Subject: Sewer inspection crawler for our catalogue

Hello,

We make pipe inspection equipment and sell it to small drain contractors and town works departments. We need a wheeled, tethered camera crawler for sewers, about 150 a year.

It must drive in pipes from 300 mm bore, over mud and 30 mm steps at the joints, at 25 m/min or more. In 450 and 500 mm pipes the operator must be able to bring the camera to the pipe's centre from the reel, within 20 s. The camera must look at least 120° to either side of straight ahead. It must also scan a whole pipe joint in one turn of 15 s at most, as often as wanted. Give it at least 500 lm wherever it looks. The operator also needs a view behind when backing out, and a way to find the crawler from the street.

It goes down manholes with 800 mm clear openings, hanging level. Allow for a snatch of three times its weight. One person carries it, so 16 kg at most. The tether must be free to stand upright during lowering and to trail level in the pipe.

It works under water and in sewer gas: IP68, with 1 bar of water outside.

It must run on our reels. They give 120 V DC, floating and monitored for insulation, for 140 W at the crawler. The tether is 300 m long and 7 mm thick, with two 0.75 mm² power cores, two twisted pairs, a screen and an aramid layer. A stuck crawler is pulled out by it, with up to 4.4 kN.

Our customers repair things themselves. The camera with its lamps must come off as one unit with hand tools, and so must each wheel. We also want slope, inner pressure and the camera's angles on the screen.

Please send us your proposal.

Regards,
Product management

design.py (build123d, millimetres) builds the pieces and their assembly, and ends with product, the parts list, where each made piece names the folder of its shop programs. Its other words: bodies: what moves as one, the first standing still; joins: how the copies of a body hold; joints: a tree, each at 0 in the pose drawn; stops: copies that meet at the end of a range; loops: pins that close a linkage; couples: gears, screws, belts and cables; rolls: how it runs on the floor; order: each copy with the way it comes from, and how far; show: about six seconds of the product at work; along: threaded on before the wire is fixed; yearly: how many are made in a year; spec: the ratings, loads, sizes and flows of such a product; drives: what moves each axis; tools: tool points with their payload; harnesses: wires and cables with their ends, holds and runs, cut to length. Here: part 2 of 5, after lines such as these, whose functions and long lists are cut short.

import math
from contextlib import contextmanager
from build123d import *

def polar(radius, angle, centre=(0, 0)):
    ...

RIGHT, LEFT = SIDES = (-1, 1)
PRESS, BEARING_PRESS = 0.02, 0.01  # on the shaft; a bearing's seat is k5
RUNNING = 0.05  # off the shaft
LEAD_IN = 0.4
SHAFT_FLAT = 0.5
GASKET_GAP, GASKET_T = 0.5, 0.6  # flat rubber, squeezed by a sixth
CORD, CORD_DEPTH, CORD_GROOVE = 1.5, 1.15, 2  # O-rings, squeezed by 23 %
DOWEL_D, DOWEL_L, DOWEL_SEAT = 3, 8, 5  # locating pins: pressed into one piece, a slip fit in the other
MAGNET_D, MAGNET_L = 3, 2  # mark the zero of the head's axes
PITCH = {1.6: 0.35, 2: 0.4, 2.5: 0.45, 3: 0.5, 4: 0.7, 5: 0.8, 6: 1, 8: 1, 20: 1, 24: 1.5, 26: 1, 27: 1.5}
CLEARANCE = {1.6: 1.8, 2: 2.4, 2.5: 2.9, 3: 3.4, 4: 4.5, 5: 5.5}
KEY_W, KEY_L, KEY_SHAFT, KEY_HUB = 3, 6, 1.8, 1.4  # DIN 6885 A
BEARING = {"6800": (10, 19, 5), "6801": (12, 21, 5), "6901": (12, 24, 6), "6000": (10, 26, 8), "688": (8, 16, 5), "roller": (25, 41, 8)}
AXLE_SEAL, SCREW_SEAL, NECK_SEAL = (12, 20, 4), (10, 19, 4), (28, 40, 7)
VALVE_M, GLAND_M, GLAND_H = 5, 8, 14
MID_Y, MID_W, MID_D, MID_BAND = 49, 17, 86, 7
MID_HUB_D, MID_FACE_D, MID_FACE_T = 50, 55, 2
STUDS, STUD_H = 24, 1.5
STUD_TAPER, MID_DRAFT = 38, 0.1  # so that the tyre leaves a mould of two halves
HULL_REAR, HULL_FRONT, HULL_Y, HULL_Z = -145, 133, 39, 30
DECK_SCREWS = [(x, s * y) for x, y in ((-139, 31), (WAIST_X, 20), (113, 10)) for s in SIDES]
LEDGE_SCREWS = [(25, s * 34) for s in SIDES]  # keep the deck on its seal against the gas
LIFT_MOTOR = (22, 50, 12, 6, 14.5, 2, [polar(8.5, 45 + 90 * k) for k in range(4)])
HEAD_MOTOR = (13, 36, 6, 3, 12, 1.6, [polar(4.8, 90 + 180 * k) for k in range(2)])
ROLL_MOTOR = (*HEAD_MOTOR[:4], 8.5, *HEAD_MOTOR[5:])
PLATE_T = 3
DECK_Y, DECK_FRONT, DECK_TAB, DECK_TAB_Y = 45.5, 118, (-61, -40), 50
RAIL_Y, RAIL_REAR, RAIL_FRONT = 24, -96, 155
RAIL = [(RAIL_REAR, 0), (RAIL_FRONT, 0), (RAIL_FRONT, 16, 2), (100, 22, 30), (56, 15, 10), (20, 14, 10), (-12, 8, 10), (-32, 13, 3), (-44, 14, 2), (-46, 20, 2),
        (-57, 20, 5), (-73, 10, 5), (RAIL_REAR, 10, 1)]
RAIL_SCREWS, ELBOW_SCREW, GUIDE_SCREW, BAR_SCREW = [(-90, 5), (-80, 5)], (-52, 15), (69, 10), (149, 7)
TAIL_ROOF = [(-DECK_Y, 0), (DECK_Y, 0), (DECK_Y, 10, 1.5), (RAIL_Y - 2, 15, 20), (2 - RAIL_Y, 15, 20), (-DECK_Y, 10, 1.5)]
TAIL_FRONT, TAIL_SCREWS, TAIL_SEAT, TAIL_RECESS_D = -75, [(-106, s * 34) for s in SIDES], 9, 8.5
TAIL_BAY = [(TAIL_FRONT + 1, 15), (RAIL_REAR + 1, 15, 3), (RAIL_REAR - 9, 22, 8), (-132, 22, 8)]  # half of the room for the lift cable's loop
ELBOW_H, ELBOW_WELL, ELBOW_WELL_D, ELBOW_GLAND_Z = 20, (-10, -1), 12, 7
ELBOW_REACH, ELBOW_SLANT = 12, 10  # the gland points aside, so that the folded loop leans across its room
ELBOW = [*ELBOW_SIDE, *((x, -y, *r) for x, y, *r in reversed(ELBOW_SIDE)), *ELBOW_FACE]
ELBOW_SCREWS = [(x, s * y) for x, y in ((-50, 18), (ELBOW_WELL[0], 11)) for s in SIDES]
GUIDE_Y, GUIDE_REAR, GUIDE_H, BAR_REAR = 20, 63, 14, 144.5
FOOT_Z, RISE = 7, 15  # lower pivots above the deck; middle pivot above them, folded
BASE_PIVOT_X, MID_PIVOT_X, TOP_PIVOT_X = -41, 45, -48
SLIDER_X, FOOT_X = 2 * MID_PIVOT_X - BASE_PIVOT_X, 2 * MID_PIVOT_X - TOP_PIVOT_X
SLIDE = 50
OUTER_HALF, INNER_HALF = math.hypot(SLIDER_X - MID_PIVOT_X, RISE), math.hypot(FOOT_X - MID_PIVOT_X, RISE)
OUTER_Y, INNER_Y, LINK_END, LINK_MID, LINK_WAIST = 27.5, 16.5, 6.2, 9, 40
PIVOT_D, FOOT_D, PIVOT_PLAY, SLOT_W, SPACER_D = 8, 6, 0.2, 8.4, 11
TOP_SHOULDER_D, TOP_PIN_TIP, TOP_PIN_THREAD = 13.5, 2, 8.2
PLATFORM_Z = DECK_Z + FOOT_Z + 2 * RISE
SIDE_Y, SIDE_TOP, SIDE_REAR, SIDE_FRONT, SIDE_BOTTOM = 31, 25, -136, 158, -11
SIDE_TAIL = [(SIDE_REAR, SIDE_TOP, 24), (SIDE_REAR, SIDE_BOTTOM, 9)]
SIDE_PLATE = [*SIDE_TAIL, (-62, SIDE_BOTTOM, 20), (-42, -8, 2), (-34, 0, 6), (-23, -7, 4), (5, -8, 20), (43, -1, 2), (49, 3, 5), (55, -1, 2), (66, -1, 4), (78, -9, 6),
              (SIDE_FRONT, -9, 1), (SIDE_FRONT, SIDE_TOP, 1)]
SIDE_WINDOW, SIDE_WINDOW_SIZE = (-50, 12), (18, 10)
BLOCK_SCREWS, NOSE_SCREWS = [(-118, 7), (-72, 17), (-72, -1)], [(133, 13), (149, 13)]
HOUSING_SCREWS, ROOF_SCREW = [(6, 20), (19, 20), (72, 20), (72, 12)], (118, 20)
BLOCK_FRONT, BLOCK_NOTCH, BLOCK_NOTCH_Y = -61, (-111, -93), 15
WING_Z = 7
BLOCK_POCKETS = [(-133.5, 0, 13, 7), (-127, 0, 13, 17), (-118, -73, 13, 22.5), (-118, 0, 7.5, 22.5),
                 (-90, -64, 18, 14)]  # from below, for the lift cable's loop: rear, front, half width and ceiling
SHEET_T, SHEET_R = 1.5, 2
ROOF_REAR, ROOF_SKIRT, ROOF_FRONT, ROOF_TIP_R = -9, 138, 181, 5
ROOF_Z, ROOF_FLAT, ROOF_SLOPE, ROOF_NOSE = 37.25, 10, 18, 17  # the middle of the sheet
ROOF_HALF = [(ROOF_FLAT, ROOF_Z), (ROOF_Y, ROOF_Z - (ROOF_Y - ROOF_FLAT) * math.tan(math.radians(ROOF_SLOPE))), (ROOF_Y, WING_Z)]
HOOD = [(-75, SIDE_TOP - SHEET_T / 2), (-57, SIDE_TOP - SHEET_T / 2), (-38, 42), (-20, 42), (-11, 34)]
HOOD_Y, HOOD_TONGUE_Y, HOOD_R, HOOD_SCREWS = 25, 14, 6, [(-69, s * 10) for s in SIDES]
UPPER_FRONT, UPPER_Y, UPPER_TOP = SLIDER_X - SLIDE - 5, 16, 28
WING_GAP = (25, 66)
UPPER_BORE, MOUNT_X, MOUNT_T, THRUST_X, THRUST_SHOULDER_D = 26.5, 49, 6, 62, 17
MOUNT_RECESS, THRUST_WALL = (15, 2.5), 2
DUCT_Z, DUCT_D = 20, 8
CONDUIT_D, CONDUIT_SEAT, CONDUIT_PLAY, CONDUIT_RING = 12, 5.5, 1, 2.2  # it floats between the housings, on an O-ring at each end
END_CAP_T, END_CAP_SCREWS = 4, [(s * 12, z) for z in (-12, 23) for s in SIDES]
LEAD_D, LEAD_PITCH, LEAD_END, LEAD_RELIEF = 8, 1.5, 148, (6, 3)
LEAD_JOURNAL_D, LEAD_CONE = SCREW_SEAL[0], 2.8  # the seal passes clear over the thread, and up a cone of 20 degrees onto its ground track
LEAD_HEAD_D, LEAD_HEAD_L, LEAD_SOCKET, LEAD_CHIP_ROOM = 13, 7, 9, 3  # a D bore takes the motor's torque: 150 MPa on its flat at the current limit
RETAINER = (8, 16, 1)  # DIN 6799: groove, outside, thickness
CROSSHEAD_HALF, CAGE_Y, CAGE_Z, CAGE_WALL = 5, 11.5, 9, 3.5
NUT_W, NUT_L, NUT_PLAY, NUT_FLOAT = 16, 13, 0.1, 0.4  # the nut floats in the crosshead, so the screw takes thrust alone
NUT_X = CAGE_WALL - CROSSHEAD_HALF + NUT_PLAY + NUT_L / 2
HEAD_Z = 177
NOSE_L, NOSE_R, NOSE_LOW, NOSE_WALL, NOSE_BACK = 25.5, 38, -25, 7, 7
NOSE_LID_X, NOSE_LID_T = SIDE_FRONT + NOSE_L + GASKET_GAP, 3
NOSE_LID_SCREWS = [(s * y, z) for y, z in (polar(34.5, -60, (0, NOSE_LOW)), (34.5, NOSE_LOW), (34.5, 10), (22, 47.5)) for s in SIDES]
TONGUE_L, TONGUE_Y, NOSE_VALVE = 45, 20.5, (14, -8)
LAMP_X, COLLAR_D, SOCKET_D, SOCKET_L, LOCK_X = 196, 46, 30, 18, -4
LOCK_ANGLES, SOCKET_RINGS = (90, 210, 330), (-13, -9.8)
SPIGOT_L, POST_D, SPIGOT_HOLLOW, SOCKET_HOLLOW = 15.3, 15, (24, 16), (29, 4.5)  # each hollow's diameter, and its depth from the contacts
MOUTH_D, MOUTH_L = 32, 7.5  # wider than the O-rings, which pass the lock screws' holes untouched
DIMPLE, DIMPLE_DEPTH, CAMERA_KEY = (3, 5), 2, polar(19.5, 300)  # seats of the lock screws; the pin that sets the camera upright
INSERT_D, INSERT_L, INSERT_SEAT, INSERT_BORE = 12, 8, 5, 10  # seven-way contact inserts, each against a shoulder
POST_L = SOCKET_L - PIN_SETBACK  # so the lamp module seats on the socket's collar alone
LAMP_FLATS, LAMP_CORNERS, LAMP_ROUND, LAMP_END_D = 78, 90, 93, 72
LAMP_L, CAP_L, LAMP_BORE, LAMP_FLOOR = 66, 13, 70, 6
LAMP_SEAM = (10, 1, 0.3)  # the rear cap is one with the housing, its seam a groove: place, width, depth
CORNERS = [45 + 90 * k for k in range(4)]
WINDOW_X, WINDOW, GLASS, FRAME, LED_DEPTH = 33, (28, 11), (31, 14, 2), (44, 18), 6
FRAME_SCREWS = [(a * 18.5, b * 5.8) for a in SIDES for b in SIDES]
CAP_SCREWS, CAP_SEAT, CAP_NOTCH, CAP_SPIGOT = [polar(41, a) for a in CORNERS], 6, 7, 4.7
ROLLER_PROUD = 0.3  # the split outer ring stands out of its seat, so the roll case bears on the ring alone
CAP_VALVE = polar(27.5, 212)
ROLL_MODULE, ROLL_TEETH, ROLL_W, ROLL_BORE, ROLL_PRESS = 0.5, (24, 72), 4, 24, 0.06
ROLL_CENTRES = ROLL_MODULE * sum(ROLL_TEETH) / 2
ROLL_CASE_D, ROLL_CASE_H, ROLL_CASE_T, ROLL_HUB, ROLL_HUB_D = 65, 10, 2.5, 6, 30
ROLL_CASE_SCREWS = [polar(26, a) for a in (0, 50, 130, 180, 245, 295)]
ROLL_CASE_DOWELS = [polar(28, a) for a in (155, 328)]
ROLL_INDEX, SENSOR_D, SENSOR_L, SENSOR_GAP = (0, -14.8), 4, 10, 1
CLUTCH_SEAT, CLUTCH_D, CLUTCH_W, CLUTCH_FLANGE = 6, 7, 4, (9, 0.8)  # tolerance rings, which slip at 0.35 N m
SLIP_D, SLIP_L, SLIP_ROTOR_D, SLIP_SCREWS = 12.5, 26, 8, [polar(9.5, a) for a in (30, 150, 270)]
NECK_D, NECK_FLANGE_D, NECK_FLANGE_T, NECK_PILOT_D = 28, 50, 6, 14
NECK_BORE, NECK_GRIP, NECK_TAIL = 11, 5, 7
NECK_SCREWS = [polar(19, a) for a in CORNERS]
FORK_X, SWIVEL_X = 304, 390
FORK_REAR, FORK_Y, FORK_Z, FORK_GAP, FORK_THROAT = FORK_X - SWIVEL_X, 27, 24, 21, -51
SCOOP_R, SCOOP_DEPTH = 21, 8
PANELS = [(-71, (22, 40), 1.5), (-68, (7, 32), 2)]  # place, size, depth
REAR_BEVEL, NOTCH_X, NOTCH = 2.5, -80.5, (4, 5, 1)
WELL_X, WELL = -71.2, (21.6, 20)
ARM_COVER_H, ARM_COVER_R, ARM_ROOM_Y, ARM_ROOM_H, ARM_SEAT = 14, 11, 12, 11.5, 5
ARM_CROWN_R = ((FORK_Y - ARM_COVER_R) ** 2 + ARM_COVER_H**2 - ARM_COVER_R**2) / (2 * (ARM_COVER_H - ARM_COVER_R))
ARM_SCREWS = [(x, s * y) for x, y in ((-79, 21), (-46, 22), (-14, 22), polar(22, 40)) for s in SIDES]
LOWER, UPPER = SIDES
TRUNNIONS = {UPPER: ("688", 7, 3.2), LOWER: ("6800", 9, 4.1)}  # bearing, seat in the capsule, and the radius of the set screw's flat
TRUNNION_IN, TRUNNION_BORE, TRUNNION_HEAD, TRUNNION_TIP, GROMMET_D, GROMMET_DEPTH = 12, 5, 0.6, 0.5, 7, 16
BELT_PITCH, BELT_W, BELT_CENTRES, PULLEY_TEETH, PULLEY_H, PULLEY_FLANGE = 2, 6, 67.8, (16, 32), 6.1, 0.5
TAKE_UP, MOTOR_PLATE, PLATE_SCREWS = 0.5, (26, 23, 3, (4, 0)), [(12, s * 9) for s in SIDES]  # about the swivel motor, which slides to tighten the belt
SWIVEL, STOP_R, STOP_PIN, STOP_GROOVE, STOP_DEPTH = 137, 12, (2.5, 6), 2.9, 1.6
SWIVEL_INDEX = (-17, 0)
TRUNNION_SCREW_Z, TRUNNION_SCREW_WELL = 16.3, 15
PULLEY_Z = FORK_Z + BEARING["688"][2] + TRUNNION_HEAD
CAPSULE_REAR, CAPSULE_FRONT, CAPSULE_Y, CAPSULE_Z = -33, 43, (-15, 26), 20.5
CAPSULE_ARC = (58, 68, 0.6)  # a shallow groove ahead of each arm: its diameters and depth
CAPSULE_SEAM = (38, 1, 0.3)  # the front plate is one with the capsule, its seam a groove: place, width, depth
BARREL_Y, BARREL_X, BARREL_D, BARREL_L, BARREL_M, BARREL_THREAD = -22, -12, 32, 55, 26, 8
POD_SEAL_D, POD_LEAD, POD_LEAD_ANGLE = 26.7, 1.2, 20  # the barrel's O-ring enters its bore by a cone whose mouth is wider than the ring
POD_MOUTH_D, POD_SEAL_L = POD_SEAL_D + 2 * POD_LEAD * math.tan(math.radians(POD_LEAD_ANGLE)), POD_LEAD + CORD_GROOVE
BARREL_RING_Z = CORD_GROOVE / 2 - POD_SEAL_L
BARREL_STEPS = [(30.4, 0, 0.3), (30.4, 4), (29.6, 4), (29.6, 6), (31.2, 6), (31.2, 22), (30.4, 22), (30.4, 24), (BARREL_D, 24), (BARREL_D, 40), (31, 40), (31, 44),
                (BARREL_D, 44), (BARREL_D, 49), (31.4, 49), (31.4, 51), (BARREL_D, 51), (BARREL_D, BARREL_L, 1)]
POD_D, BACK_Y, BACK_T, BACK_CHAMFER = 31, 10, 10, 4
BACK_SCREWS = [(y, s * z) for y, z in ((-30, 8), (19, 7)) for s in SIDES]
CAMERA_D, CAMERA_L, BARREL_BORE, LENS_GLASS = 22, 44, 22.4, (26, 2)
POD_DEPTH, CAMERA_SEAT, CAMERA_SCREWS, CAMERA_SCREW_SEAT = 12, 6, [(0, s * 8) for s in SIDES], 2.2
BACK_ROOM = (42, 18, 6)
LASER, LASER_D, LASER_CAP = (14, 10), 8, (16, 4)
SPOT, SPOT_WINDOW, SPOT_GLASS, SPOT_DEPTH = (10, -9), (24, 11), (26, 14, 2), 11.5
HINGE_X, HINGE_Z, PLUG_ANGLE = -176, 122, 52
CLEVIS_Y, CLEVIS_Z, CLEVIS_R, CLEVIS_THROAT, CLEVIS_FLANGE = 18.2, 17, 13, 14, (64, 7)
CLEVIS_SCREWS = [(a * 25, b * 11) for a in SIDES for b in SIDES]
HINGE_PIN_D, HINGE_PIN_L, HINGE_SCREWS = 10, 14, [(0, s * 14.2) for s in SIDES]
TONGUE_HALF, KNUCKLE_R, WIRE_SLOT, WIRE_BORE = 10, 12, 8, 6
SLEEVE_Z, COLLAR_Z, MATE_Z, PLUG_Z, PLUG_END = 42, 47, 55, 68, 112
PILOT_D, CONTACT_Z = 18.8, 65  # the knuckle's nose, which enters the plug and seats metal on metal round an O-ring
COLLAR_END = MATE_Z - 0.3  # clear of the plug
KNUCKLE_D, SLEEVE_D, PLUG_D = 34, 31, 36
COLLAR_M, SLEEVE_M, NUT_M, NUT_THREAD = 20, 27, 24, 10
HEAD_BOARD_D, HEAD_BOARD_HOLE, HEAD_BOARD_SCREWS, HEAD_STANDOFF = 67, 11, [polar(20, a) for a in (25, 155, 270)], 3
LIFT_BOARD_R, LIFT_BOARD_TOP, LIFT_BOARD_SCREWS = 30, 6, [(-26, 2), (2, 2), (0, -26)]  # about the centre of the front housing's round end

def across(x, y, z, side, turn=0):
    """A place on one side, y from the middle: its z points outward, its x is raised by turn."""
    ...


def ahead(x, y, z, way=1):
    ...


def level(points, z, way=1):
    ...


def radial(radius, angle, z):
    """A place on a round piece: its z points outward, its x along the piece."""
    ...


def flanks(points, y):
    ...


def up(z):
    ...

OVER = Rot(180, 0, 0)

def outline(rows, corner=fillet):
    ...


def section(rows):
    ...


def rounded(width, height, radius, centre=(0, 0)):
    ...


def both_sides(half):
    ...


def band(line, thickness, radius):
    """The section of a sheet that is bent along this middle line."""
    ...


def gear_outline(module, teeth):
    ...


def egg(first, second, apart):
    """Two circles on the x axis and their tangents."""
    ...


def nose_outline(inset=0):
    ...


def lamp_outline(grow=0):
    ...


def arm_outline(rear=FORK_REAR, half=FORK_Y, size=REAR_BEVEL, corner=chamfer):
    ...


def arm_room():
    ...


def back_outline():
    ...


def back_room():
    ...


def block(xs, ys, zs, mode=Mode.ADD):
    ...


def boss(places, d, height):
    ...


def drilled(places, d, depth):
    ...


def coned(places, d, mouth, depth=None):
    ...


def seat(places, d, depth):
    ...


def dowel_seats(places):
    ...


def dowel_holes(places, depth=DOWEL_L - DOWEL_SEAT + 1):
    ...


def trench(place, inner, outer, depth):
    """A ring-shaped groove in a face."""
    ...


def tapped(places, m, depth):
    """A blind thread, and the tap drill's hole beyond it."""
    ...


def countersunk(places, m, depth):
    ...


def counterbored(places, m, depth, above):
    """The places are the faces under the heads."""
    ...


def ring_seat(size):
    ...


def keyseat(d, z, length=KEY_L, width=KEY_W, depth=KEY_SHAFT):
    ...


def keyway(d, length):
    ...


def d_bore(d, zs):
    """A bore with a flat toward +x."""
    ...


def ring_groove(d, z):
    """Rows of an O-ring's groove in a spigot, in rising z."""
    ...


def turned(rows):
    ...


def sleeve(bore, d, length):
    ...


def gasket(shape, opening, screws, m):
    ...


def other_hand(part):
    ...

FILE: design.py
def make_middle_tyre():
    edge, face = Vector(MID_D / 2 - MID_DRAFT, 0, MID_BAND), Vector(MID_FACE_D / 2 + 1, 0, MID_W)
    normal = (face - edge).cross(Vector(0, -1, 0)).normalized()
    rows = [(Vector(MID_D / 2, 0, MID_BAND / 2), Vector(1, 0, 0), 6.7, 0), (edge + (face - edge) * 0.27, normal, 8.8, 0.5), (edge + (face - edge) * 0.73, normal, 7.7, 0)]
    root, taper = 0.3, math.tan(math.radians(STUD_TAPER))
    with BuildPart() as tyre:
        revolve(section([(MID_HUB_D, 0), (2 * edge.X, 0), (MID_D, MID_BAND / 2), (2 * edge.X, MID_BAND), (2 * face.X, MID_W), (MID_FACE_D, MID_W),
                         (MID_FACE_D, MID_W - MID_FACE_T), (MID_HUB_D, MID_W - MID_FACE_T)]), Axis.Z)
        for foot, way, d, shift in rows:
            with Locations(*(Rot(0, 0, (k + shift) * 360 / STUDS) * Location(Plane(foot - way * root, z_dir=way)) for k in range(STUDS))):
                Cone(d / 2, d / 2 - (STUD_H + root) * taper, STUD_H + root, align=(Align.CENTER, Align.CENTER, Align.MIN))
    return tyre.part


# ---- Deck and scissors
def make_deck():
    edge = RAIL_Y + PLATE_T
    half = [(HULL_REAR, DECK_Y, 2), (DECK_TAB[0], DECK_Y, 1), (DECK_TAB[0], DECK_TAB_Y, 1.5), (DECK_TAB[1], DECK_TAB_Y, 1.5), (DECK_TAB[1], DECK_Y, 1),
            (DECK_FRONT, DECK_Y, 3), (DECK_FRONT, edge, 2), (RAIL_FRONT, edge, 1)]
    with BuildPart() as deck:
        extrude(outline(half + [(x, -y, r) for x, y, r in reversed(half)]), PLATE_T)
        countersunk(level(DECK_SCREWS, PLATE_T), 4, PLATE_T)
        countersunk(level(LEDGE_SCREWS, PLATE_T), 3, PLATE_T)
        drilled(level(TAIL_SCREWS, PLATE_T), 4, PLATE_T)
        drilled(level(ELBOW_SCREWS + [(BAR_SCREW[0], 0)], PLATE_T), CLEARANCE[3], PLATE_T)
        drilled(level([ELBOW_WELL], PLATE_T), ELBOW_WELL_D, PLATE_T)
    return deck.part


def make_tail_block():
    half = [(HULL_REAR, DECK_Y, 2), (RAIL_REAR - 0.5, DECK_Y, 4), (RAIL_REAR - 0.5, RAIL_Y), (TAIL_FRONT, RAIL_Y, 1)]
    with BuildPart() as tail:
        extrude(ahead(HULL_REAR, 0, 0) * outline(TAIL_ROOF), TAIL_FRONT - HULL_REAR)
        extrude(outline(half + [(x, -y, *r) for x, y, *r in reversed(half)]), ELBOW_H, mode=Mode.INTERSECT)
        extrude(outline(TAIL_BAY + [(x, -y, *r) for x, y, *r in reversed(TAIL_BAY)]), ELBOW_H, mode=Mode.SUBTRACT)
        drilled(level(TAIL_SCREWS, TAIL_SEAT), CLEARANCE[4], TAIL_SEAT)
        drilled(level(TAIL_SCREWS, TAIL_SEAT, -1), TAIL_RECESS_D, TAIL_SEAT)
        tapped(flanks(RAIL_SCREWS, RAIL_Y), 3, 6)
    return tail.part


ELBOW_GLAND = Pos(*ELBOW_WELL) * Rot(0, 0, -ELBOW_SLANT) * ahead(-ELBOW_REACH, 0, ELBOW_GLAND_Z, -1)


def make_cable_elbow():
    with BuildPart() as elbow:
        extrude(up(GASKET_GAP) * outline(ELBOW), ELBOW_H - GASKET_GAP)
        drilled(level([ELBOW_WELL], 0, -1), ELBOW_WELL_D, ELBOW_GLAND_Z + 6)
        drilled([ELBOW_GLAND], GLAND_M, ELBOW_REACH)
        tapped(level(ELBOW_SCREWS, GASKET_GAP, -1), 3, 8)
        tapped(flanks([ELBOW_SCREW], RAIL_Y), 3, 7)
        tapped(flanks([(BASE_PIVOT_X, FOOT_Z)], RAIL_Y), 4, 8)
    return elbow.part


def make_elbow_gasket():
    return gasket(outline(ELBOW), rounded(ELBOW_WELL_D, ELBOW_WELL_D, 5, ELBOW_WELL), ELBOW_SCREWS, 3)


def make_right_rail():
    with BuildPart() as rail:
        extrude(outline(RAIL), PLATE_T)
        countersunk(level([*RAIL_SCREWS, ELBOW_SCREW, GUIDE_SCREW], PLATE_T), 3, PLATE_T)
        drilled(level([(BASE_PIVOT_X, FOOT_Z)], PLATE_T), CLEARANCE[4], PLATE_T)
        drilled(level([BAR_SCREW], PLATE_T), CLEARANCE[5], PLATE_T)
    return rail.part


def make_left_rail():
    return other_hand(make_right_rail())


def make_foot_guide():
    thickness, r = RAIL_Y - GUIDE_Y, (FOOT_D + PIVOT_PLAY) / 2
    with BuildPart() as guide:
        block((GUIDE_REAR, RAIL_FRONT), (0, GUIDE_H), (0, thickness))
        extrude(Pos(FOOT_X - SLIDE - 1, FOOT_Z) * egg(r, r, SLIDE + 2), thickness, mode=Mode.SUBTRACT)
        drilled(level([GUIDE_SCREW], thickness), 3, thickness)
        drilled(level([BAR_SCREW], thickness), CLEARANCE[5], thickness)
    return guide.part


def make_front_bar():
    with BuildPart() as bar:
        block((BAR_REAR, RAIL_FRONT), (-GUIDE_Y, GUIDE_Y), (0, GUIDE_H))
        tapped(flanks([BAR_SCREW], GUIDE_Y), 5, 10)
        tapped(level([(BAR_SCREW[0], 0)], 0, -1), 3, 8.5)
    return bar.part


def scissor_link(half, holes, sunk=False):
    taper = math.degrees(math.atan2(LINK_MID - LINK_END, half - LINK_WAIST))
    edge = both_sides([(LINK_WAIST, LINK_MID), polar(LINK_END, 90 - taper, (half, 0))])
    with BuildPart() as link:
        with BuildSketch():
            with BuildLine():
                for side in SIDES:
                    Polyline([(x, side * y) for x, y in edge])
                    x, y = edge[-1]
                    ThreePointArc((side * x, y), (side * (half + LINK_END), 0), (side * x, -y))
            make_face()
        extrude(amount=PLATE_T, dir=(0, 0, 1))
        for x, d in zip((-half, 0, half), holes):
            drilled(level([(x, 0)], PLATE_T), d, PLATE_T)
        if sunk:
            countersunk([up(PLATE_T)], 4, PLATE_T)
    return link.part


def make_outer_link():
    return scissor_link(OUTER_HALF, (PIVOT_D, PIVOT_D, PIVOT_D))


def make_inner_link():
    return scissor_link(INNER_HALF, (PIVOT_D, CLEARANCE[4], FOOT_D), sunk=True)


def pivot_bush(length, head, height):
    """A flanged bush that its screw draws tight; the link turns on it. The origin is under the head."""
    with BuildPart() as bush:
        revolve(section([(0, -length), (PIVOT_D - RUNNING, -length, 0.3), (PIVOT_D - RUNNING, 0), (head, 0), (head, height, height / 4), (0, height)]), Axis.Z)
        countersunk([up(height)], 4, length + height)
    return bush.part


LINK_FACE, SIDE_FACE = OUTER_Y + PLATE_T + PIVOT_PLAY, SIDE_Y + PLATE_T + PIVOT_PLAY
BASE_BUSH, MID_POST, SLIDE_BUSH = (LINK_FACE - RAIL_Y - PLATE_T, 10.5, 1.4), (LINK_FACE - INNER_Y - PLATE_T, 12, 2.5), (SIDE_FACE - RAIL_Y - PLATE_T, 14, 4)


def make_base_bush():
    return pivot_bush(*BASE_BUSH)


def make_slide_bush():
    return pivot_bush(*SLIDE_BUSH)


def make_middle_post():
    """Screwed to the inner link; the outer link turns on it, under the cap."""
    length, shoulder = MID_POST[0], OUTER_Y - INNER_Y - PLATE_T - PIVOT_PLAY
    return turned([(4, 0), (SPACER_D, 0), (SPACER_D, shoulder, 0.3), (PIVOT_D - RUNNING, shoulder), (PIVOT_D - RUNNING, length, 0.3), (4, length)])


def make_middle_cap():
    _, d, height = MID_POST
    with BuildPart() as cap:
        revolve(section([(0, 0), (d, 0), (d, height, 0.6), (0, height)]), Axis.Z)
        countersunk([up(height)], 4, height)
    return cap.part


def make_top_pin():
    """Its wide foot is screwed to the side plate; the inner link turns on its tip. The origin is at the link's inner face."""
    length, shoulder = SIDE_Y - INNER_Y, PLATE_T + PIVOT_PLAY
    with BuildPart() as pin:
        revolve(section([(0, -TOP_PIN_TIP), (PIVOT_D - RUNNING, -TOP_PIN_TIP, 0.6), (PIVOT_D - RUNNING, shoulder), (TOP_SHOULDER_D, shoulder, 0.3), (TOP_SHOULDER_D, length),
                         (0, length)]), Axis.Z)
        tapped([up(length)], 4, TOP_PIN_THREAD)
    return pin.part


def make_foot_rod():
    half = [(PIVOT_D + 1, INNER_Y), (FOOT_D + PRESS, INNER_Y), (FOOT_D + PRESS, RAIL_Y - 0.4, LEAD_IN), (0, RAIL_Y - 0.4)]
    return turned([(d, -z, *c) for d, z, *c in reversed(half)] + half)


# ---- Platform
def make_right_side_plate():
    r = SLOT_W / 2
    with BuildPart() as plate:
        extrude(outline(SIDE_PLATE), PLATE_T)
        extrude(Pos(SLIDER_X - SLIDE, 0) * egg(r, r, SLIDE - 0.1), PLATE_T, mode=Mode.SUBTRACT)
        with BuildSketch():
            with Locations(SIDE_WINDOW):
                SlotOverall(*SIDE_WINDOW_SIZE)
        extrude(amount=PLATE_T, mode=Mode.SUBTRACT)
        countersunk(level([*BLOCK_SCREWS, *NOSE_SCREWS, (TOP_PIVOT_X, 0)], PLATE_T), 4, PLATE_T)
        countersunk(level([*HOUSING_SCREWS, ROOF_SCREW], PLATE_T), 2.5, PLATE_T)
    return plate.part


def make_left_side_plate():
    return other_hand(make_right_side_plate())


def hood_tongue(play=0):
    y = HOOD_TONGUE_Y + play
    return [(BLOCK_FRONT, y), (HOOD[0][0] - play, y, 5), (HOOD[0][0] - play, -y, 5), (BLOCK_FRONT, -y)]


def make_top_block():
    with BuildPart() as top:
        extrude(Plane.XZ * outline([*SIDE_TAIL, (BLOCK_FRONT, SIDE_BOTTOM), (BLOCK_FRONT, SIDE_TOP)]), SIDE_Y, both=True)
        for side in SIDES:
            block(BLOCK_NOTCH, (side * BLOCK_NOTCH_Y, side * SIDE_Y), (SIDE_BOTTOM, SIDE_TOP), Mode.SUBTRACT)
        for rear, front, y, ceiling in BLOCK_POCKETS:
            extrude(up(SIDE_BOTTOM) * rounded(front - rear, 2 * y, 5.5, ((rear + front) / 2, 0)), ceiling - SIDE_BOTTOM, mode=Mode.SUBTRACT)
        extrude(up(SIDE_TOP) * outline(hood_tongue(0.3)), -SHEET_T, mode=Mode.SUBTRACT)
        tapped(flanks(BLOCK_SCREWS, SIDE_Y), 4, 9)
        tapped(level(HOOD_SCREWS, SIDE_TOP - SHEET_T), 2, 6)
    return top.part


def make_hood():
    with BuildPart() as hood:
        extrude(Plane.XZ * band(HOOD, SHEET_T, HOOD_R), HOOD_Y, both=True)
        extrude(outline([*hood_tongue(), (BLOCK_FRONT, -SIDE_Y), (0, -SIDE_Y), (0, SIDE_Y), (BLOCK_FRONT, SIDE_Y)]), 2 * SIDE_TOP, mode=Mode.INTERSECT)
        countersunk(level(HOOD_SCREWS, SIDE_TOP), 2, SHEET_T)
    return hood.part


def make_roof():
    with BuildPart() as roof:
        extrude(ahead(ROOF_REAR, 0, 0) * band(both_sides(ROOF_HALF), SHEET_T, SHEET_R), ROOF_SKIRT - ROOF_REAR)
        extrude(ahead(ROOF_SKIRT, 0, 0) * band(both_sides([ROOF_HALF[0], polar(ROOF_NOSE, -ROOF_SLOPE, ROOF_HALF[0])]), SHEET_T, SHEET_R), ROOF_FRONT - ROOF_SKIRT)
        tips = roof.edges().group_by(Axis.X)[-1].sort_by(Axis.Y)
        fillet([tips[0], tips[-1]], ROOF_TIP_R)
        drilled(flanks([*HOUSING_SCREWS, ROOF_SCREW], SIDE_Y), CLEARANCE[2.5], SHEET_T)
        drilled(flanks(NOSE_SCREWS[:1], SIDE_Y), CLEARANCE[4], SHEET_T)
    return roof.part


def end_cap_outline():
    return rounded(2 * UPPER_Y, UPPER_TOP + UPPER_Y, 2, (0, (UPPER_TOP - UPPER_Y) / 2))


def end_room():
    """Where the motor's bore and the cable duct open into each other."""
    with BuildSketch() as sketch:
        Circle(UPPER_BORE / 2)
        add(rounded(12, 20, 4, (0, DUCT_Z - 5.5)))
    return sketch.sketch


def make_upper_housing():
    outer, width = ring_seat("6000")
    wing, rear = SIDE_Y - SHEET_T, [ahead(ROOF_REAR, 0, 0, -1) * Rot(0, 0, 90)]
    with BuildPart() as housing:
        block((ROOF_REAR, UPPER_FRONT), (-UPPER_Y, UPPER_Y), (-UPPER_Y, UPPER_TOP))
        for xs in zip((ROOF_REAR, UPPER_FRONT), WING_GAP):
            block(xs, (-wing, wing), (WING_Z, UPPER_TOP))
        extrude(ahead(ROOF_REAR, 0, 0) * end_room(), 14, mode=Mode.SUBTRACT)
        drilled(rear, UPPER_BORE, MOUNT_X + MOUNT_T - ROOF_REAR)
        drilled(rear, outer, THRUST_X + width - ROOF_REAR)
        drilled(rear, THRUST_SHOULDER_D, UPPER_FRONT - ROOF_REAR)
        seat([ahead(UPPER_FRONT, 0, 0)], *SCREW_SEAL[1:])
        drilled([ahead(UPPER_FRONT, 0, DUCT_Z)], DUCT_D, UPPER_FRONT - ROOF_REAR)
        seat([ahead(UPPER_FRONT, 0, DUCT_Z)], CONDUIT_D, CONDUIT_SEAT)
        tapped([ahead(ROOF_REAR, y, z, -1) for y, z in END_CAP_SCREWS], 2.5, 7)
        tapped(flanks(HOUSING_SCREWS, wing), 2.5, 7)
        countersunk(flanks([(MOUNT_X + MOUNT_T / 2, 0)], UPPER_Y), 3, 4)
    return housing.part


def make_end_cap():
    with BuildPart() as cap:
        extrude(end_cap_outline(), END_CAP_T)
        drilled(level(END_CAP_SCREWS, END_CAP_T), CLEARANCE[2.5], END_CAP_T)
        drilled(level([(0, DUCT_Z)], END_CAP_T), GLAND_M, END_CAP_T)
    return cap.part


def make_end_cap_gasket():
    return gasket(end_cap_outline(), end_room(), END_CAP_SCREWS, 2.5)


def make_motor_mount():
    _, _, pilot, _, _, m, screws = LIFT_MOTOR
    with BuildPart() as mount:
        add(sleeve(pilot, UPPER_BORE - RUNNING, MOUNT_T))
        counterbored(level(screws, MOUNT_T - MOUNT_RECESS[1]), m, MOUNT_T, MOUNT_T)
        drilled([up(MOUNT_T)], *MOUNT_RECESS)
        drilled([radial(UPPER_BORE / 2, angle, MOUNT_T / 2) for angle in (0, 180)], 3, 8)
    return mount.part


THRUST_ROOM = THRUST_X - MOUNT_X - MOUNT_T
THRUST_ACCESS = radial(BEARING["6000"][1] / 2, 0, THRUST_ROOM - LEAD_HEAD_L / 2)


def make_thrust_sleeve():
    """Holds the lead screw's bearing from behind, for when someone picks the crawler up by its platform."""
    outer = BEARING["6000"][1]
    with BuildPart() as ring:
        add(sleeve(outer - 2 * THRUST_WALL, outer - 2 * RUNNING, THRUST_ROOM - RUNNING))
        drilled([THRUST_ACCESS], CLEARANCE[3], outer / 2)  # the lead screw's set screw goes in through it
    return ring.part


LEAD_TRACK = UPPER_FRONT - THRUST_X + 0.2
LEAD_THREAD = (LEAD_TRACK + LEAD_CONE + LEAD_RELIEF[1], LEAD_END - THRUST_X)


def lead_section():
    d, (root, _, thickness), (start, end), (neck, width) = LEAD_JOURNAL_D, RETAINER, LEAD_THREAD, LEAD_RELIEF
    low, pilot, floor = BEARING["6000"][2], LIFT_MOTOR[3] - 2 * SHAFT_FLAT, LEAD_SOCKET + LEAD_CHIP_ROOM - LEAD_HEAD_L
    groove = [(d, low), (root, low), (root, low + thickness + RUNNING), (d, low + thickness + RUNNING)]
    return [(0, floor), (pilot - 0.1, floor), (pilot - 0.1, -LEAD_HEAD_L), (LEAD_HEAD_D, -LEAD_HEAD_L, LEAD_IN), (LEAD_HEAD_D, 0), (d, 0), *groove, (d, LEAD_TRACK),
            (LEAD_D, start - width), (neck, start - width), (neck, start), (LEAD_D, start), (LEAD_D, end, 1), (0, end)]


def make_lead_screw():
    with BuildPart() as screw:  # an 8 x 1.5 thread, which locks itself; the set screw only takes up the D bore's play
        revolve(section(lead_section()), Axis.Z)
        d_bore(LIFT_MOTOR[3] + PRESS, (-LEAD_HEAD_L, LEAD_SOCKET - LEAD_HEAD_L))
        drilled([radial(LEAD_HEAD_D / 2, 0, -LEAD_HEAD_L / 2)], 3, LEAD_HEAD_D / 2)
    return screw.part


def make_crosshead():
    y, front = RAIL_Y + PLATE_T, 2 * NUT_X + CROSSHEAD_HALF
    with BuildPart() as crosshead:
        block((-CROSSHEAD_HALF, CROSSHEAD_HALF), (-y, y), (-CROSSHEAD_HALF, CROSSHEAD_HALF))
        block((-CROSSHEAD_HALF, front), (-CAGE_Y, CAGE_Y), (-CAGE_Z, CAGE_Z))
        extrude(rounded(NUT_L + 2 * NUT_PLAY, NUT_W + 2 * NUT_FLOAT, 2.2, (NUT_X, 0)), CAGE_Z, both=True, mode=Mode.SUBTRACT)
        drilled([ahead(front, 0, 0)], LEAD_JOURNAL_D + 1, front + CROSSHEAD_HALF)
        tapped(flanks([(0, 0)], y), 4, 10.5)
    return crosshead.part


def make_lead_nut():
    with BuildPart() as nut:
        extrude(rounded(NUT_L, NUT_W, 2.2), NUT_W / 2, both=True)
        drilled([ahead(NUT_L / 2, 0, 0)], LEAD_D, NUT_L)
    return nut.part


CONDUIT_L = SIDE_FRONT - UPPER_FRONT + 2 * CONDUIT_SEAT - CONDUIT_PLAY
CONDUIT_RINGS, CONDUIT_END = (CONDUIT_RING, CONDUIT_L - CONDUIT_RING), CONDUIT_SEAT + CONDUIT_PLAY


def make_conduit():
    d = CONDUIT_D - RUNNING
    end = [(DUCT_D, 0), (d, 0, 0.3), *ring_groove(CONDUIT_D, CONDUIT_RING), (d, CONDUIT_SEAT), (CONDUIT_D, CONDUIT_END)]
    return turned(end + [(size, CONDUIT_L - z, *edge) for size, z, *edge in reversed(end)])

def make_front_housing():
    rise, skirt = PLATFORM_Z - HEAD_Z, ROOF_SKIRT + 1 - SIDE_FRONT
    with BuildPart() as housing:
        extrude(Plane.YZ * nose_outline(), NOSE_L)
        extrude(ahead(NOSE_BACK, 0, 0) * nose_outline(NOSE_WALL), NOSE_L, mode=Mode.SUBTRACT)
        for (x, z), start, y in zip(NOSE_SCREWS, (-TONGUE_L, skirt), (SIDE_Y - SHEET_T, SIDE_Y)):
            for side in SIDES:
                block((start, 0), (side * TONGUE_Y, side * y), (rise + WING_Z, rise + SIDE_TOP))
            drilled(flanks([(x - SIDE_FRONT, z + rise)], y), 4, y - TONGUE_Y)
        drilled(flanks([(ROOF_SCREW[0] - SIDE_FRONT, ROOF_SCREW[1] + rise)], SIDE_Y - SHEET_T), 2.5, SIDE_Y - SHEET_T - TONGUE_Y)
        extrude(ahead(2.5, 0, 0) * rounded(20, 38, 7, (0, 9)), NOSE_BACK, mode=Mode.SUBTRACT)  # room behind the socket's contacts
        drilled([ahead(0, 0, rise + DUCT_Z, -1)], DUCT_D, NOSE_BACK)
        seat([ahead(0, 0, rise + DUCT_Z, -1)], CONDUIT_D, CONDUIT_SEAT)
        tapped([ahead(NOSE_BACK, y, NOSE_LOW + z) for y, z in LIFT_BOARD_SCREWS], 2, 4)
        drilled(flanks([NOSE_VALVE], NOSE_R)[1:], VALVE_M, NOSE_WALL)
        tapped([ahead(NOSE_L, y, z) for y, z in NOSE_LID_SCREWS], 2.5, 8)
    return housing.part


def make_socket_lid():
    mouth = LAMP_X - NOSE_LID_X
    with BuildPart() as lid:
        extrude(nose_outline(), NOSE_LID_T)
        boss([up(0)], COLLAR_D, mouth)
        boss([OVER], SOCKET_D + 6, SOCKET_L + INSERT_SEAT + 1.2 - mouth)
        seat([up(mouth)], MOUTH_D, MOUTH_L)
        drilled([up(mouth)], SOCKET_D, SOCKET_L)
        coned([up(mouth - MOUTH_L)], SOCKET_D, MOUTH_D - 0.6)
        trench(up(mouth - SOCKET_L), POST_D, *SOCKET_HOLLOW)
        drilled([up(mouth)], INSERT_D, SOCKET_L + INSERT_SEAT)
        drilled([up(mouth)], INSERT_BORE, SOCKET_L + INSERT_L)
        dowel_seats(level([CAMERA_KEY], mouth))
        drilled([radial(COLLAR_D / 2, angle, mouth + LOCK_X) for angle in LOCK_ANGLES], 4, 10)
        countersunk(level(NOSE_LID_SCREWS, NOSE_LID_T), 2.5, NOSE_LID_T)
    return lid.part


def make_socket_gasket():
    return gasket(nose_outline(), nose_outline(NOSE_WALL), NOSE_LID_SCREWS, 2.5)


# ---- Lamp module and roll joint
WINDOWS = [radial(LAMP_CORNERS / 2, angle, WINDOW_X) for angle in CORNERS]
LAMP_SECTION = [(INSERT_D, -POST_L), (POST_D, -POST_L), (POST_D, -SPIGOT_L), (SOCKET_D - RUNNING, -SPIGOT_L, LEAD_IN),
                *(row for z in SOCKET_RINGS for row in ring_groove(SOCKET_D, z)),
                (SOCKET_D - RUNNING, 0.2 - MOUTH_L), (MOUTH_D - RUNNING, 0.2 - MOUTH_L, 0.3), (MOUTH_D - RUNNING, 0),
                (LAMP_END_D, 0), (82, 2.5), (89, 6), (LAMP_ROUND, LAMP_SEAM[0]), (LAMP_ROUND, LAMP_L), (LAMP_BORE, LAMP_L, 0.8), (LAMP_BORE, LAMP_FLOOR),
                (INSERT_BORE, LAMP_FLOOR), (INSERT_BORE, INSERT_SEAT - SOCKET_L), (INSERT_D, INSERT_SEAT - SOCKET_L)]
DIMPLES = [radial(MOUTH_D / 2, angle, LOCK_X) for angle in LOCK_ANGLES]
ROLLER_SHOULDER = BEARING["roller"][2] - ROLLER_PROUD - CAP_SPIGOT
CAP_SECTION = [(ring_seat("roller")[0], -CAP_SPIGOT, LEAD_IN), (LAMP_BORE - RUNNING, -CAP_SPIGOT, LEAD_IN), *ring_groove(LAMP_BORE, -CAP_SPIGOT / 2), (LAMP_BORE - RUNNING, 0),
               (LAMP_ROUND, 0), (LAMP_ROUND, 3), (89, 8), (82, 11.5), (LAMP_END_D, CAP_L), (NECK_SEAL[1], CAP_L, LEAD_IN), (NECK_SEAL[1], CAP_L - NECK_SEAL[2]),
               (36, CAP_L - NECK_SEAL[2]), (36, ROLLER_SHOULDER), (ring_seat("roller")[0], ROLLER_SHOULDER)]


def lamp_pocket(place, window, glass, floor, depth):
    """A rebate for the glass, the room for the LEDs under it, and the hole for their wires."""
    extrude(place * rounded(glass[0] + 0.2, glass[1] + 0.2, 2.6), -glass[2], mode=Mode.SUBTRACT)
    extrude(place * rounded(*window, 2.2), -floor, mode=Mode.SUBTRACT)
    drilled([place], WIRE_BORE + 0.5, depth)


def make_lamp_housing():
    seam, width, depth = LAMP_SEAM
    with BuildPart() as housing:
        revolve(section(LAMP_SECTION), Axis.Z)
        extrude(lamp_outline(), LAMP_L, both=True, mode=Mode.INTERSECT)
        extrude(up(seam) * (lamp_outline(1) - lamp_outline(-depth)), width, mode=Mode.SUBTRACT)
        trench(up(-SOCKET_L) * OVER, POST_D, *SPIGOT_HOLLOW)
        drilled(DIMPLES, DIMPLE[0], DIMPLE_DEPTH)
        coned(DIMPLES, *DIMPLE)
        seat(level([CAMERA_KEY], 0, -1), DOWEL_D + 0.1, DOWEL_L - DOWEL_SEAT + 0.5)
        for window in WINDOWS:
            lamp_pocket(window, WINDOW, GLASS, LED_DEPTH, 14)
        tapped([window * place for window in WINDOWS for place in level(FRAME_SCREWS, 0)], 2, 5.5)
        tapped(level(CAP_SCREWS, LAMP_L), 3, 7.5)
        tapped(level(HEAD_BOARD_SCREWS, LAMP_FLOOR), 2, 4)
    return housing.part


def make_window_frame():
    with BuildPart() as frame:
        extrude(rounded(*FRAME, 1.5), SHEET_T)
        extrude(rounded(*WINDOW, 1), SHEET_T, mode=Mode.SUBTRACT)
        countersunk(level(FRAME_SCREWS, SHEET_T), 2, SHEET_T)
    return frame.part


def make_lamp_cap():
    with BuildPart() as cap:
        revolve(section(CAP_SECTION), Axis.Z)
        extrude(lamp_outline(), CAP_L, both=True, mode=Mode.INTERSECT)
        drilled(level(CAP_SCREWS, CAP_SEAT), CLEARANCE[3], CAP_SEAT)
        for angle, place in zip(CORNERS, level(CAP_SCREWS, CAP_SEAT)):
            extrude(place * Rot(0, 0, angle) * egg(CAP_NOTCH / 2, CAP_NOTCH / 2, CAP_NOTCH), CAP_L, dir=(0, 0, 1), mode=Mode.SUBTRACT)
        tapped(level(ROLL_CASE_SCREWS, -CAP_SPIGOT, -1), 2.5, 7.5)
        dowel_seats(level(ROLL_CASE_DOWELS, -CAP_SPIGOT, -1))
        drilled(level([CAP_VALVE], CAP_L), VALVE_M, 7)
        drilled(level([CAP_VALVE], CAP_L), VALVE_M - PITCH[VALVE_M], CAP_L + CAP_SPIGOT)
    return cap.part


def make_roll_case():
    _, _, pilot, _, _, m, screws = ROLL_MOTOR
    motor = Pos(0, ROLL_CENTRES) * Rot(0, 0, 90)
    with BuildPart() as case:  # its rim clamps the outer ring of the crossed roller bearing
        boss([up(0)], ROLL_CASE_D, ROLL_CASE_H)
        with BuildSketch(Plane.XY.offset(ROLL_CASE_T)):
            Circle(ROLL_MODULE * (ROLL_TEETH[1] / 2 + 1) + 0.5)
            Rectangle(16, ROLL_CASE_D, align=(Align.CENTER, Align.MIN))
        extrude(amount=ROLL_CASE_H, mode=Mode.SUBTRACT)
        drilled([OVER], SLIP_D + 0.1, ROLL_CASE_T)
        drilled([motor * OVER], pilot, ROLL_CASE_T)
        drilled([motor * up(ROLL_CASE_T)], 14, 1)
        drilled([motor * place for place in level(screws, ROLL_CASE_T)], CLEARANCE[m], ROLL_CASE_T)
        drilled(level(SLIP_SCREWS, 0, -1), 2, ROLL_CASE_T)
        drilled(level([ROLL_INDEX], 0, -1), SENSOR_D + 0.1, ROLL_CASE_T)
        dowel_holes(level(ROLL_CASE_DOWELS, ROLL_CASE_H))
        drilled(level([*ROLL_CASE_SCREWS, CAP_VALVE], 0, -1), CLEARANCE[2.5], ROLL_CASE_H)
    return case.part


def make_roll_gear():
    with BuildPart() as gear:
        extrude(gear_outline(ROLL_MODULE, ROLL_TEETH[1]), ROLL_W, dir=(0, 0, 1))
        boss([up(0)], ROLL_HUB_D, ROLL_HUB)
        seat([up(ROLL_HUB)], ROLL_BORE, ROLL_HUB)
        keyway(ROLL_BORE, ROLL_HUB)
        drilled(level([ROLL_INDEX], 0, -1), MAGNET_D + 0.1, MAGNET_L)
    return gear.part


def make_roll_pinion():
    with BuildPart() as pinion:
        extrude(gear_outline(ROLL_MODULE, ROLL_TEETH[0]), ROLL_W, dir=(0, 0, 1))
        drilled([up(ROLL_W)], CLUTCH_D, ROLL_W)
    return pinion.part


CLUTCH_HUB = [(0, 0), (CLUTCH_SEAT, 0, 0.2), (CLUTCH_SEAT, ROLL_W), (CLUTCH_FLANGE[0], ROLL_W), (CLUTCH_FLANGE[0], ROLL_W + CLUTCH_FLANGE[1]), (0, ROLL_W + CLUTCH_FLANGE[1])]


def make_clutch_hub():
    with BuildPart() as hub:
        revolve(section(CLUTCH_HUB), Axis.Z)
        d_bore(ROLL_MOTOR[3], (0, CLUTCH_HUB[-1][1]))
    return hub.part


BEARING_X = LAMP_X + LAMP_L - CAP_SPIGOT - ROLLER_PROUD  # the neck's origin: the rear face of its bearing
NECK_L, NECK_ROOM = FORK_X - BEARING_X, SLIP_L - ROLL_CASE_H + 1


def make_neck():
    bore, _, width = BEARING["roller"]
    with BuildPart() as neck:
        revolve(section([(SLIP_D + 1.5, -NECK_TAIL), (ROLL_BORE + ROLL_PRESS, -NECK_TAIL, LEAD_IN), (ROLL_BORE + ROLL_PRESS, 0.2), (bore, 0.2), (bore, width), (NECK_D, width, LEAD_IN),
                         (NECK_D, NECK_L - NECK_FLANGE_T), (NECK_FLANGE_D, NECK_L - NECK_FLANGE_T, 2), (NECK_FLANGE_D, NECK_L), (NECK_PILOT_D - RUNNING, NECK_L),
                         (NECK_PILOT_D - RUNNING, NECK_L + 3, LEAD_IN), (NECK_BORE, NECK_L + 3), (NECK_BORE, NECK_ROOM), (SLIP_D + 1.5, NECK_ROOM)]), Axis.Z)
        keyseat(ROLL_BORE, -KEY_L / 2)
        countersunk(level(NECK_SCREWS, NECK_L - NECK_FLANGE_T, -1), 3, NECK_FLANGE_T)
    return neck.part


# ---- Camera head
def take_up_slot(width):
    with BuildSketch() as sketch:
        SlotCenterToCenter(2 * TAKE_UP, width)
    return sketch.sketch


def make_fork():
    rear = [ahead(FORK_REAR, 0, 0, -1)]
    with BuildPart() as fork:
        extrude(arm_outline(), FORK_Z, both=True)
        with BuildSketch(Plane.XZ):
            add(outline([(FORK_THROAT, -FORK_GAP, 3.2), (2 * FORK_Y, -FORK_GAP), (2 * FORK_Y, FORK_GAP), (FORK_THROAT, FORK_GAP, 3.2)]))
            with Locations((FORK_THROAT - SCOOP_DEPTH + SCOOP_R, 0)):
                Circle(SCOOP_R)
        extrude(amount=FORK_Y, both=True, mode=Mode.SUBTRACT)
        for side in SIDES:
            for x, size, depth in PANELS:
                extrude(across(x, FORK_Y, 0, side) * rounded(*size, 3.2), -depth, mode=Mode.SUBTRACT)
            for notch in level([(NOTCH_X, s * FORK_Y) for s in SIDES], side * FORK_Z, side):  # for prising the covers off
                extrude(notch * rounded(*NOTCH[:2], 1.7), -NOTCH[2], mode=Mode.SUBTRACT)
            size = TRUNNIONS[side][0]
            bore, outer, width = BEARING[size]
            boss(level([(0, 0)], side * FORK_Z, side), outer + 4, width)
            mouth = level([(0, 0)], side * (FORK_Z + width), side)
            seat(mouth, *ring_seat(size))
            drilled(mouth, outer - 3, width + 0.3)
            drilled(mouth, bore + 2 * CORD_DEPTH, width + CORD_GROOVE + 0.1)
            drilled(mouth, bore + 0.3, width + FORK_Z - FORK_GAP)
        extrude(up(-FORK_Z) * rounded(*WELL, 5.5, (WELL_X, 0)), FORK_Z + FORK_GAP, mode=Mode.SUBTRACT)
        extrude(Pos(-BELT_CENTRES, 0, FORK_GAP) * take_up_slot(HEAD_MOTOR[0] + 0.4), FORK_Z - FORK_GAP, mode=Mode.SUBTRACT)
        tapped(level([(x - BELT_CENTRES, y) for x, y in PLATE_SCREWS], FORK_Z), 2, 5.5)
        drilled(level([(-STOP_R, 0)], FORK_Z), STOP_PIN[0] - PRESS, FORK_Z - FORK_GAP)
        for side in SIDES:
            tapped(level(ARM_SCREWS, side * FORK_Z, side), 2, 4)
        drilled(rear, NECK_PILOT_D, 9)
        drilled(rear, NECK_PILOT_D + 2 * CORD_GROOVE, CORD_DEPTH)
        tapped([ahead(FORK_REAR, y, z, -1) for y, z in NECK_SCREWS], 3, 7.5)
    return fork.part


def make_motor_plate():
    _, _, pilot, _, _, m, screws = HEAD_MOTOR
    with BuildPart() as plate:
        extrude(rounded(*MOTOR_PLATE), SHEET_T)
        drilled([up(SHEET_T)], pilot, SHEET_T)
        drilled(level(screws, SHEET_T), CLEARANCE[m], SHEET_T)
        for spot in PLATE_SCREWS:
            extrude(Pos(*spot) * take_up_slot(CLEARANCE[2]), SHEET_T, mode=Mode.SUBTRACT)
    return plate.part


def arm_crown():
    """Half the section of an arm's cover."""
    shoulder = (FORK_Y - ARM_COVER_R, 0)
    blend = math.degrees(math.atan2(ARM_CROWN_R - ARM_COVER_H, shoulder[0]))
    with BuildSketch(Plane.YZ) as half:
        with BuildLine():
            CenterArc(shoulder, ARM_COVER_R, 0, blend)
            CenterArc((0, ARM_COVER_H - ARM_CROWN_R), ARM_CROWN_R, blend, 90 - blend)
            Polyline((0, ARM_COVER_H), (0, 0), (FORK_Y, 0))
        make_face()
    return half.sketch


def make_arm_cover():
    with BuildPart() as cover:
        extrude(arm_crown(), -FORK_REAR, dir=(-1, 0, 0))
        mirror(about=Plane.XZ)
        revolve(arm_crown(), -Axis.Z, 180)
        chamfer([e for e in cover.faces().sort_by(Axis.X)[0].edges() if e.center().Z > 1], REAR_BEVEL)
        extrude(arm_room(), ARM_ROOM_H, mode=Mode.SUBTRACT)
        drilled(level([(-BELT_CENTRES, 0)], ARM_ROOM_H, -1), 15, PULLEY_FLANGE + 0.1)  # clears the motor pulley's flange
        counterbored(level(ARM_SCREWS, ARM_SEAT), 2, ARM_SEAT, ARM_COVER_H)
    return cover.part


def make_arm_gasket():
    return gasket(arm_outline(), arm_room(), ARM_SCREWS, 2)


def trunnion_rows(side, start):
    size, hole, _ = TRUNNIONS[side]
    d, head, stub = BEARING[size][0], PULLEY_Z - TRUNNION_HEAD, hole - 0.03
    return [(stub, start, 0.2), (stub, CAPSULE_Z), (d, CAPSULE_Z, 0.2), (d, head), (d + 2, head), (d + 2, PULLEY_Z)]


def trunnion_flat(side):
    _, d, flat = TRUNNIONS[side]
    block((flat, d), (-d, d), (TRUNNION_SCREW_Z - 1.8, TRUNNION_SCREW_Z + 1.8), Mode.SUBTRACT)


def make_drive_trunnion():
    top = PULLEY_Z + PULLEY_H
    with BuildPart() as trunnion:
        revolve(section([(0, TRUNNION_IN), *trunnion_rows(UPPER, TRUNNION_IN), (CLUTCH_SEAT, PULLEY_Z), (CLUTCH_SEAT, top, 0.3), (0, top)]), Axis.Z)
        trunnion_flat(UPPER)
    return trunnion.part


def make_hollow_trunnion():
    """Its tip enters an O-ring inboard of the set screw, which bears on a wall of 1.6."""
    tip, end, shoulder = TRUNNIONS[LOWER][1] - 2 * CORD_DEPTH, TRUNNION_IN - TRUNNION_TIP, TRUNNION_IN + CORD_GROOVE
    with BuildPart() as trunnion:
        revolve(section([(TRUNNION_BORE, end, 0.2), (tip, end, 0.3), (tip, shoulder), *trunnion_rows(LOWER, shoulder), (TRUNNION_BORE, PULLEY_Z, 0.8)]), Axis.Z)
        trunnion_flat(LOWER)
    return trunnion.part


def stop_groove():
    """The fork's stop pin runs in it, and meets its ends."""
    half = SWIVEL - math.degrees((STOP_GROOVE - STOP_PIN[0]) / 2 / STOP_R)
    with BuildSketch() as sketch:
        with BuildLine(mode=Mode.PRIVATE):
            arc = CenterArc((0, 0), STOP_R, 180 - half, 2 * half)
        SlotArc(arc, STOP_GROOVE)
    return sketch.sketch


def make_capsule():
    near, far = CAPSULE_Y
    pod = [ahead(BARREL_X, BARREL_Y, 0)]
    (seam, width, depth), (inner, outer, sink) = CAPSULE_SEAM, CAPSULE_ARC
    body = outline([(near, -CAPSULE_Z, 1.5), (far, -CAPSULE_Z, 3), (far, CAPSULE_Z, 3), (near, CAPSULE_Z, 1.5)])
    skin = body - offset(body, -depth, kind=Kind.INTERSECTION)
    with BuildSketch() as arc:
        Circle(outer / 2)
        Circle(inner / 2, mode=Mode.SUBTRACT)
        Rectangle(outer, outer, align=(Align.MIN, Align.CENTER), mode=Mode.INTERSECT)
    with BuildPart() as capsule:
        extrude(ahead(CAPSULE_REAR, 0, 0) * body, CAPSULE_FRONT - CAPSULE_REAR)
        extrude(ahead(seam, 0, 0) * skin, width, mode=Mode.SUBTRACT)
        for side in SIDES:
            extrude(up(side * CAPSULE_Z) * arc.sketch, -side * sink, mode=Mode.SUBTRACT)
        boss([ahead(CAPSULE_REAR, BARREL_Y, 0)], POD_D, BARREL_X - CAPSULE_REAR)
        fillet([e for e in capsule.edges().filter_by(Axis.X) if abs(e.center().Y - near) < 0.01 and abs(e.center().Z) < POD_D / 2], 3.3)
        drilled([ahead(CAPSULE_FRONT, BARREL_Y, 0)], BARREL_D + 0.6, CAPSULE_FRONT - BARREL_X)
        drilled(pod, POD_SEAL_D, POD_SEAL_L)
        coned(pod, POD_SEAL_D, POD_MOUTH_D, POD_LEAD)  # tumbling rounds its edges
        drilled(pod, BARREL_M, BARREL_THREAD + 2)
        drilled(pod, BARREL_M - PITCH[BARREL_M], POD_DEPTH)
        extrude(ahead(CAPSULE_REAR, 0, 0) * back_room(), 9.5, mode=Mode.SUBTRACT)
        extrude(ahead(CAPSULE_REAR, 0, 0) * rounded(18, 18, 6, (6, 0)), 45, mode=Mode.SUBTRACT)  # room for the wires to twist
        drilled([up(-CAPSULE_Z) * OVER], GROMMET_D, GROMMET_DEPTH)
        for side in SIDES:  # the upper seat is blind
            seat(level([(0, 0)], side * CAPSULE_Z, side), TRUNNIONS[side][1], CAPSULE_Z - TRUNNION_IN + TRUNNION_TIP * (side == UPPER))
            well = [across(0, far, side * TRUNNION_SCREW_Z, LEFT)]
            drilled(well, CLEARANCE[3], TRUNNION_SCREW_WELL)
            drilled(well, 3, far)
        lamp_pocket(ahead(CAPSULE_FRONT, *SPOT), SPOT_WINDOW, SPOT_GLASS, SPOT_DEPTH, 34)
        extrude(up(CAPSULE_Z) * stop_groove(), STOP_DEPTH, dir=(0, 0, -1), mode=Mode.SUBTRACT)
        drilled(level([SWIVEL_INDEX], -CAPSULE_Z, -1), MAGNET_D + 0.1, MAGNET_L)
        drilled([ahead(CAPSULE_FRONT, *LASER)], LASER_D + 0.1, 41)
        tapped([ahead(CAPSULE_REAR, y, z, -1) for y, z in BACK_SCREWS], 2, 5.5)
    return capsule.part


def make_capsule_back():
    with BuildPart() as back:
        extrude(back_outline(), -BACK_T)
        chamfer(back.edges().group_by(Axis.Z)[0], BACK_CHAMFER)
        extrude(back_room(), -5, mode=Mode.SUBTRACT)
        counterbored(level(BACK_SCREWS, -3.5, -1), 2, 3.5, BACK_T)
    return back.part


def make_capsule_gasket():
    return gasket(back_outline(), back_room(), BACK_SCREWS, 2)


CAMERA_MOUNT = [(10, -2), (24.9, -2, 0.3), (24.9, POD_DEPTH - BARREL_THREAD - 0.2), (CAMERA_D - 1, POD_DEPTH - BARREL_THREAD - 0.2),
                (CAMERA_D - 1, POD_DEPTH + CAMERA_SEAT, 0.3), (10, POD_DEPTH + CAMERA_SEAT)]


def make_camera_mount():
    """Stands on the pod's floor. Its lug fits between the walls of the wire room, and so sets the camera square to the swivel."""
    with BuildPart() as mount:
        revolve(section(CAMERA_MOUNT), Axis.Z)
        with BuildSketch():
            Circle(POD_D / 2)
            with Locations((3, 0)):
                Rectangle(POD_D, BACK_ROOM[1] - RUNNING, align=(Align.MIN, Align.CENTER), mode=Mode.SUBTRACT)
        extrude(amount=CAMERA_MOUNT[0][1], mode=Mode.SUBTRACT)
        counterbored(level(CAMERA_SCREWS, CAMERA_SCREW_SEAT, -1), 2, POD_DEPTH + CAMERA_SEAT, CAMERA_SCREW_SEAT)
    return mount.part


def make_lens_barrel():
    d, t = LENS_GLASS
    stop = BARREL_L - t - 2.5
    return turned([(BARREL_BORE, -BARREL_THREAD), (BARREL_M, -BARREL_THREAD, 0.6), (BARREL_M, -POD_SEAL_L), *ring_groove(POD_SEAL_D, BARREL_RING_Z)[1:],
                   (POD_SEAL_D - RUNNING, 0), *BARREL_STEPS, (d + 0.2, BARREL_L), (d + 0.2, stop + 2), (18, stop + 2), (18, stop), (BARREL_BORE, stop)])


# ---- Tether joint
def make_clevis():
    face, (width, thickness) = HULL_REAR - HINGE_X, CLEVIS_FLANGE
    with BuildPart() as clevis:
        with BuildSketch(Plane.XZ):
            add(outline([(0, -CLEVIS_R), (CLEVIS_THROAT, -CLEVIS_Z), (face, -CLEVIS_Z), (face, CLEVIS_Z), (CLEVIS_THROAT, CLEVIS_Z), (CLEVIS_THROAT, CLEVIS_R), (0, CLEVIS_R)]))
            Circle(CLEVIS_R)
        extrude(amount=CLEVIS_Y, both=True)
        block((face - thickness, face), (-width / 2, width / 2), (-CLEVIS_Z, CLEVIS_Z))
        block((-CLEVIS_R, CLEVIS_THROAT), (-TONGUE_HALF - PIVOT_PLAY, TONGUE_HALF + PIVOT_PLAY), (-CLEVIS_Z, CLEVIS_Z), Mode.SUBTRACT)
        seat(flanks([(0, 0)], CLEVIS_Y), HINGE_PIN_D, CLEVIS_Y)
        drilled(level(HINGE_SCREWS, -CLEVIS_Z, -1), 4, CLEVIS_Z)
        drilled([ahead(face, 0, 0)], WIRE_BORE, face)
        drilled([ahead(CLEVIS_THROAT, 0, 0, -1)], 2 * WIRE_BORE, 7)
        drilled([ahead(face, y, z) for y, z in CLEVIS_SCREWS], CLEARANCE[5], thickness)
    return clevis.part


KNUCKLE_SECTION = [(0, -KNUCKLE_R), (2 * KNUCKLE_R, -KNUCKLE_R), (2 * KNUCKLE_R, 16), (KNUCKLE_D, 31), (KNUCKLE_D, SLEEVE_Z - 2, 1), (28, SLEEVE_Z - 2), (28, SLEEVE_Z),
                   (COLLAR_M + 2, SLEEVE_Z), (COLLAR_M + 2, COLLAR_Z), (COLLAR_M - 1.5, COLLAR_Z), (COLLAR_M - 1.5, COLLAR_Z + 2), (COLLAR_M, COLLAR_Z + 2), (COLLAR_M, COLLAR_END, LEAD_IN),
                   (PILOT_D - RUNNING, COLLAR_END), (PILOT_D - RUNNING, CONTACT_Z, LEAD_IN), (INSERT_D, CONTACT_Z), (INSERT_D, CONTACT_Z - INSERT_SEAT),
                   (INSERT_BORE, CONTACT_Z - INSERT_SEAT), (INSERT_BORE, 30), (WIRE_BORE, 30), (WIRE_BORE, 15), (0, 15)]
FLUTE_D, KNUCKLE_FLUTE_R, NUT_FLUTE_R = 11, 20, 20.8
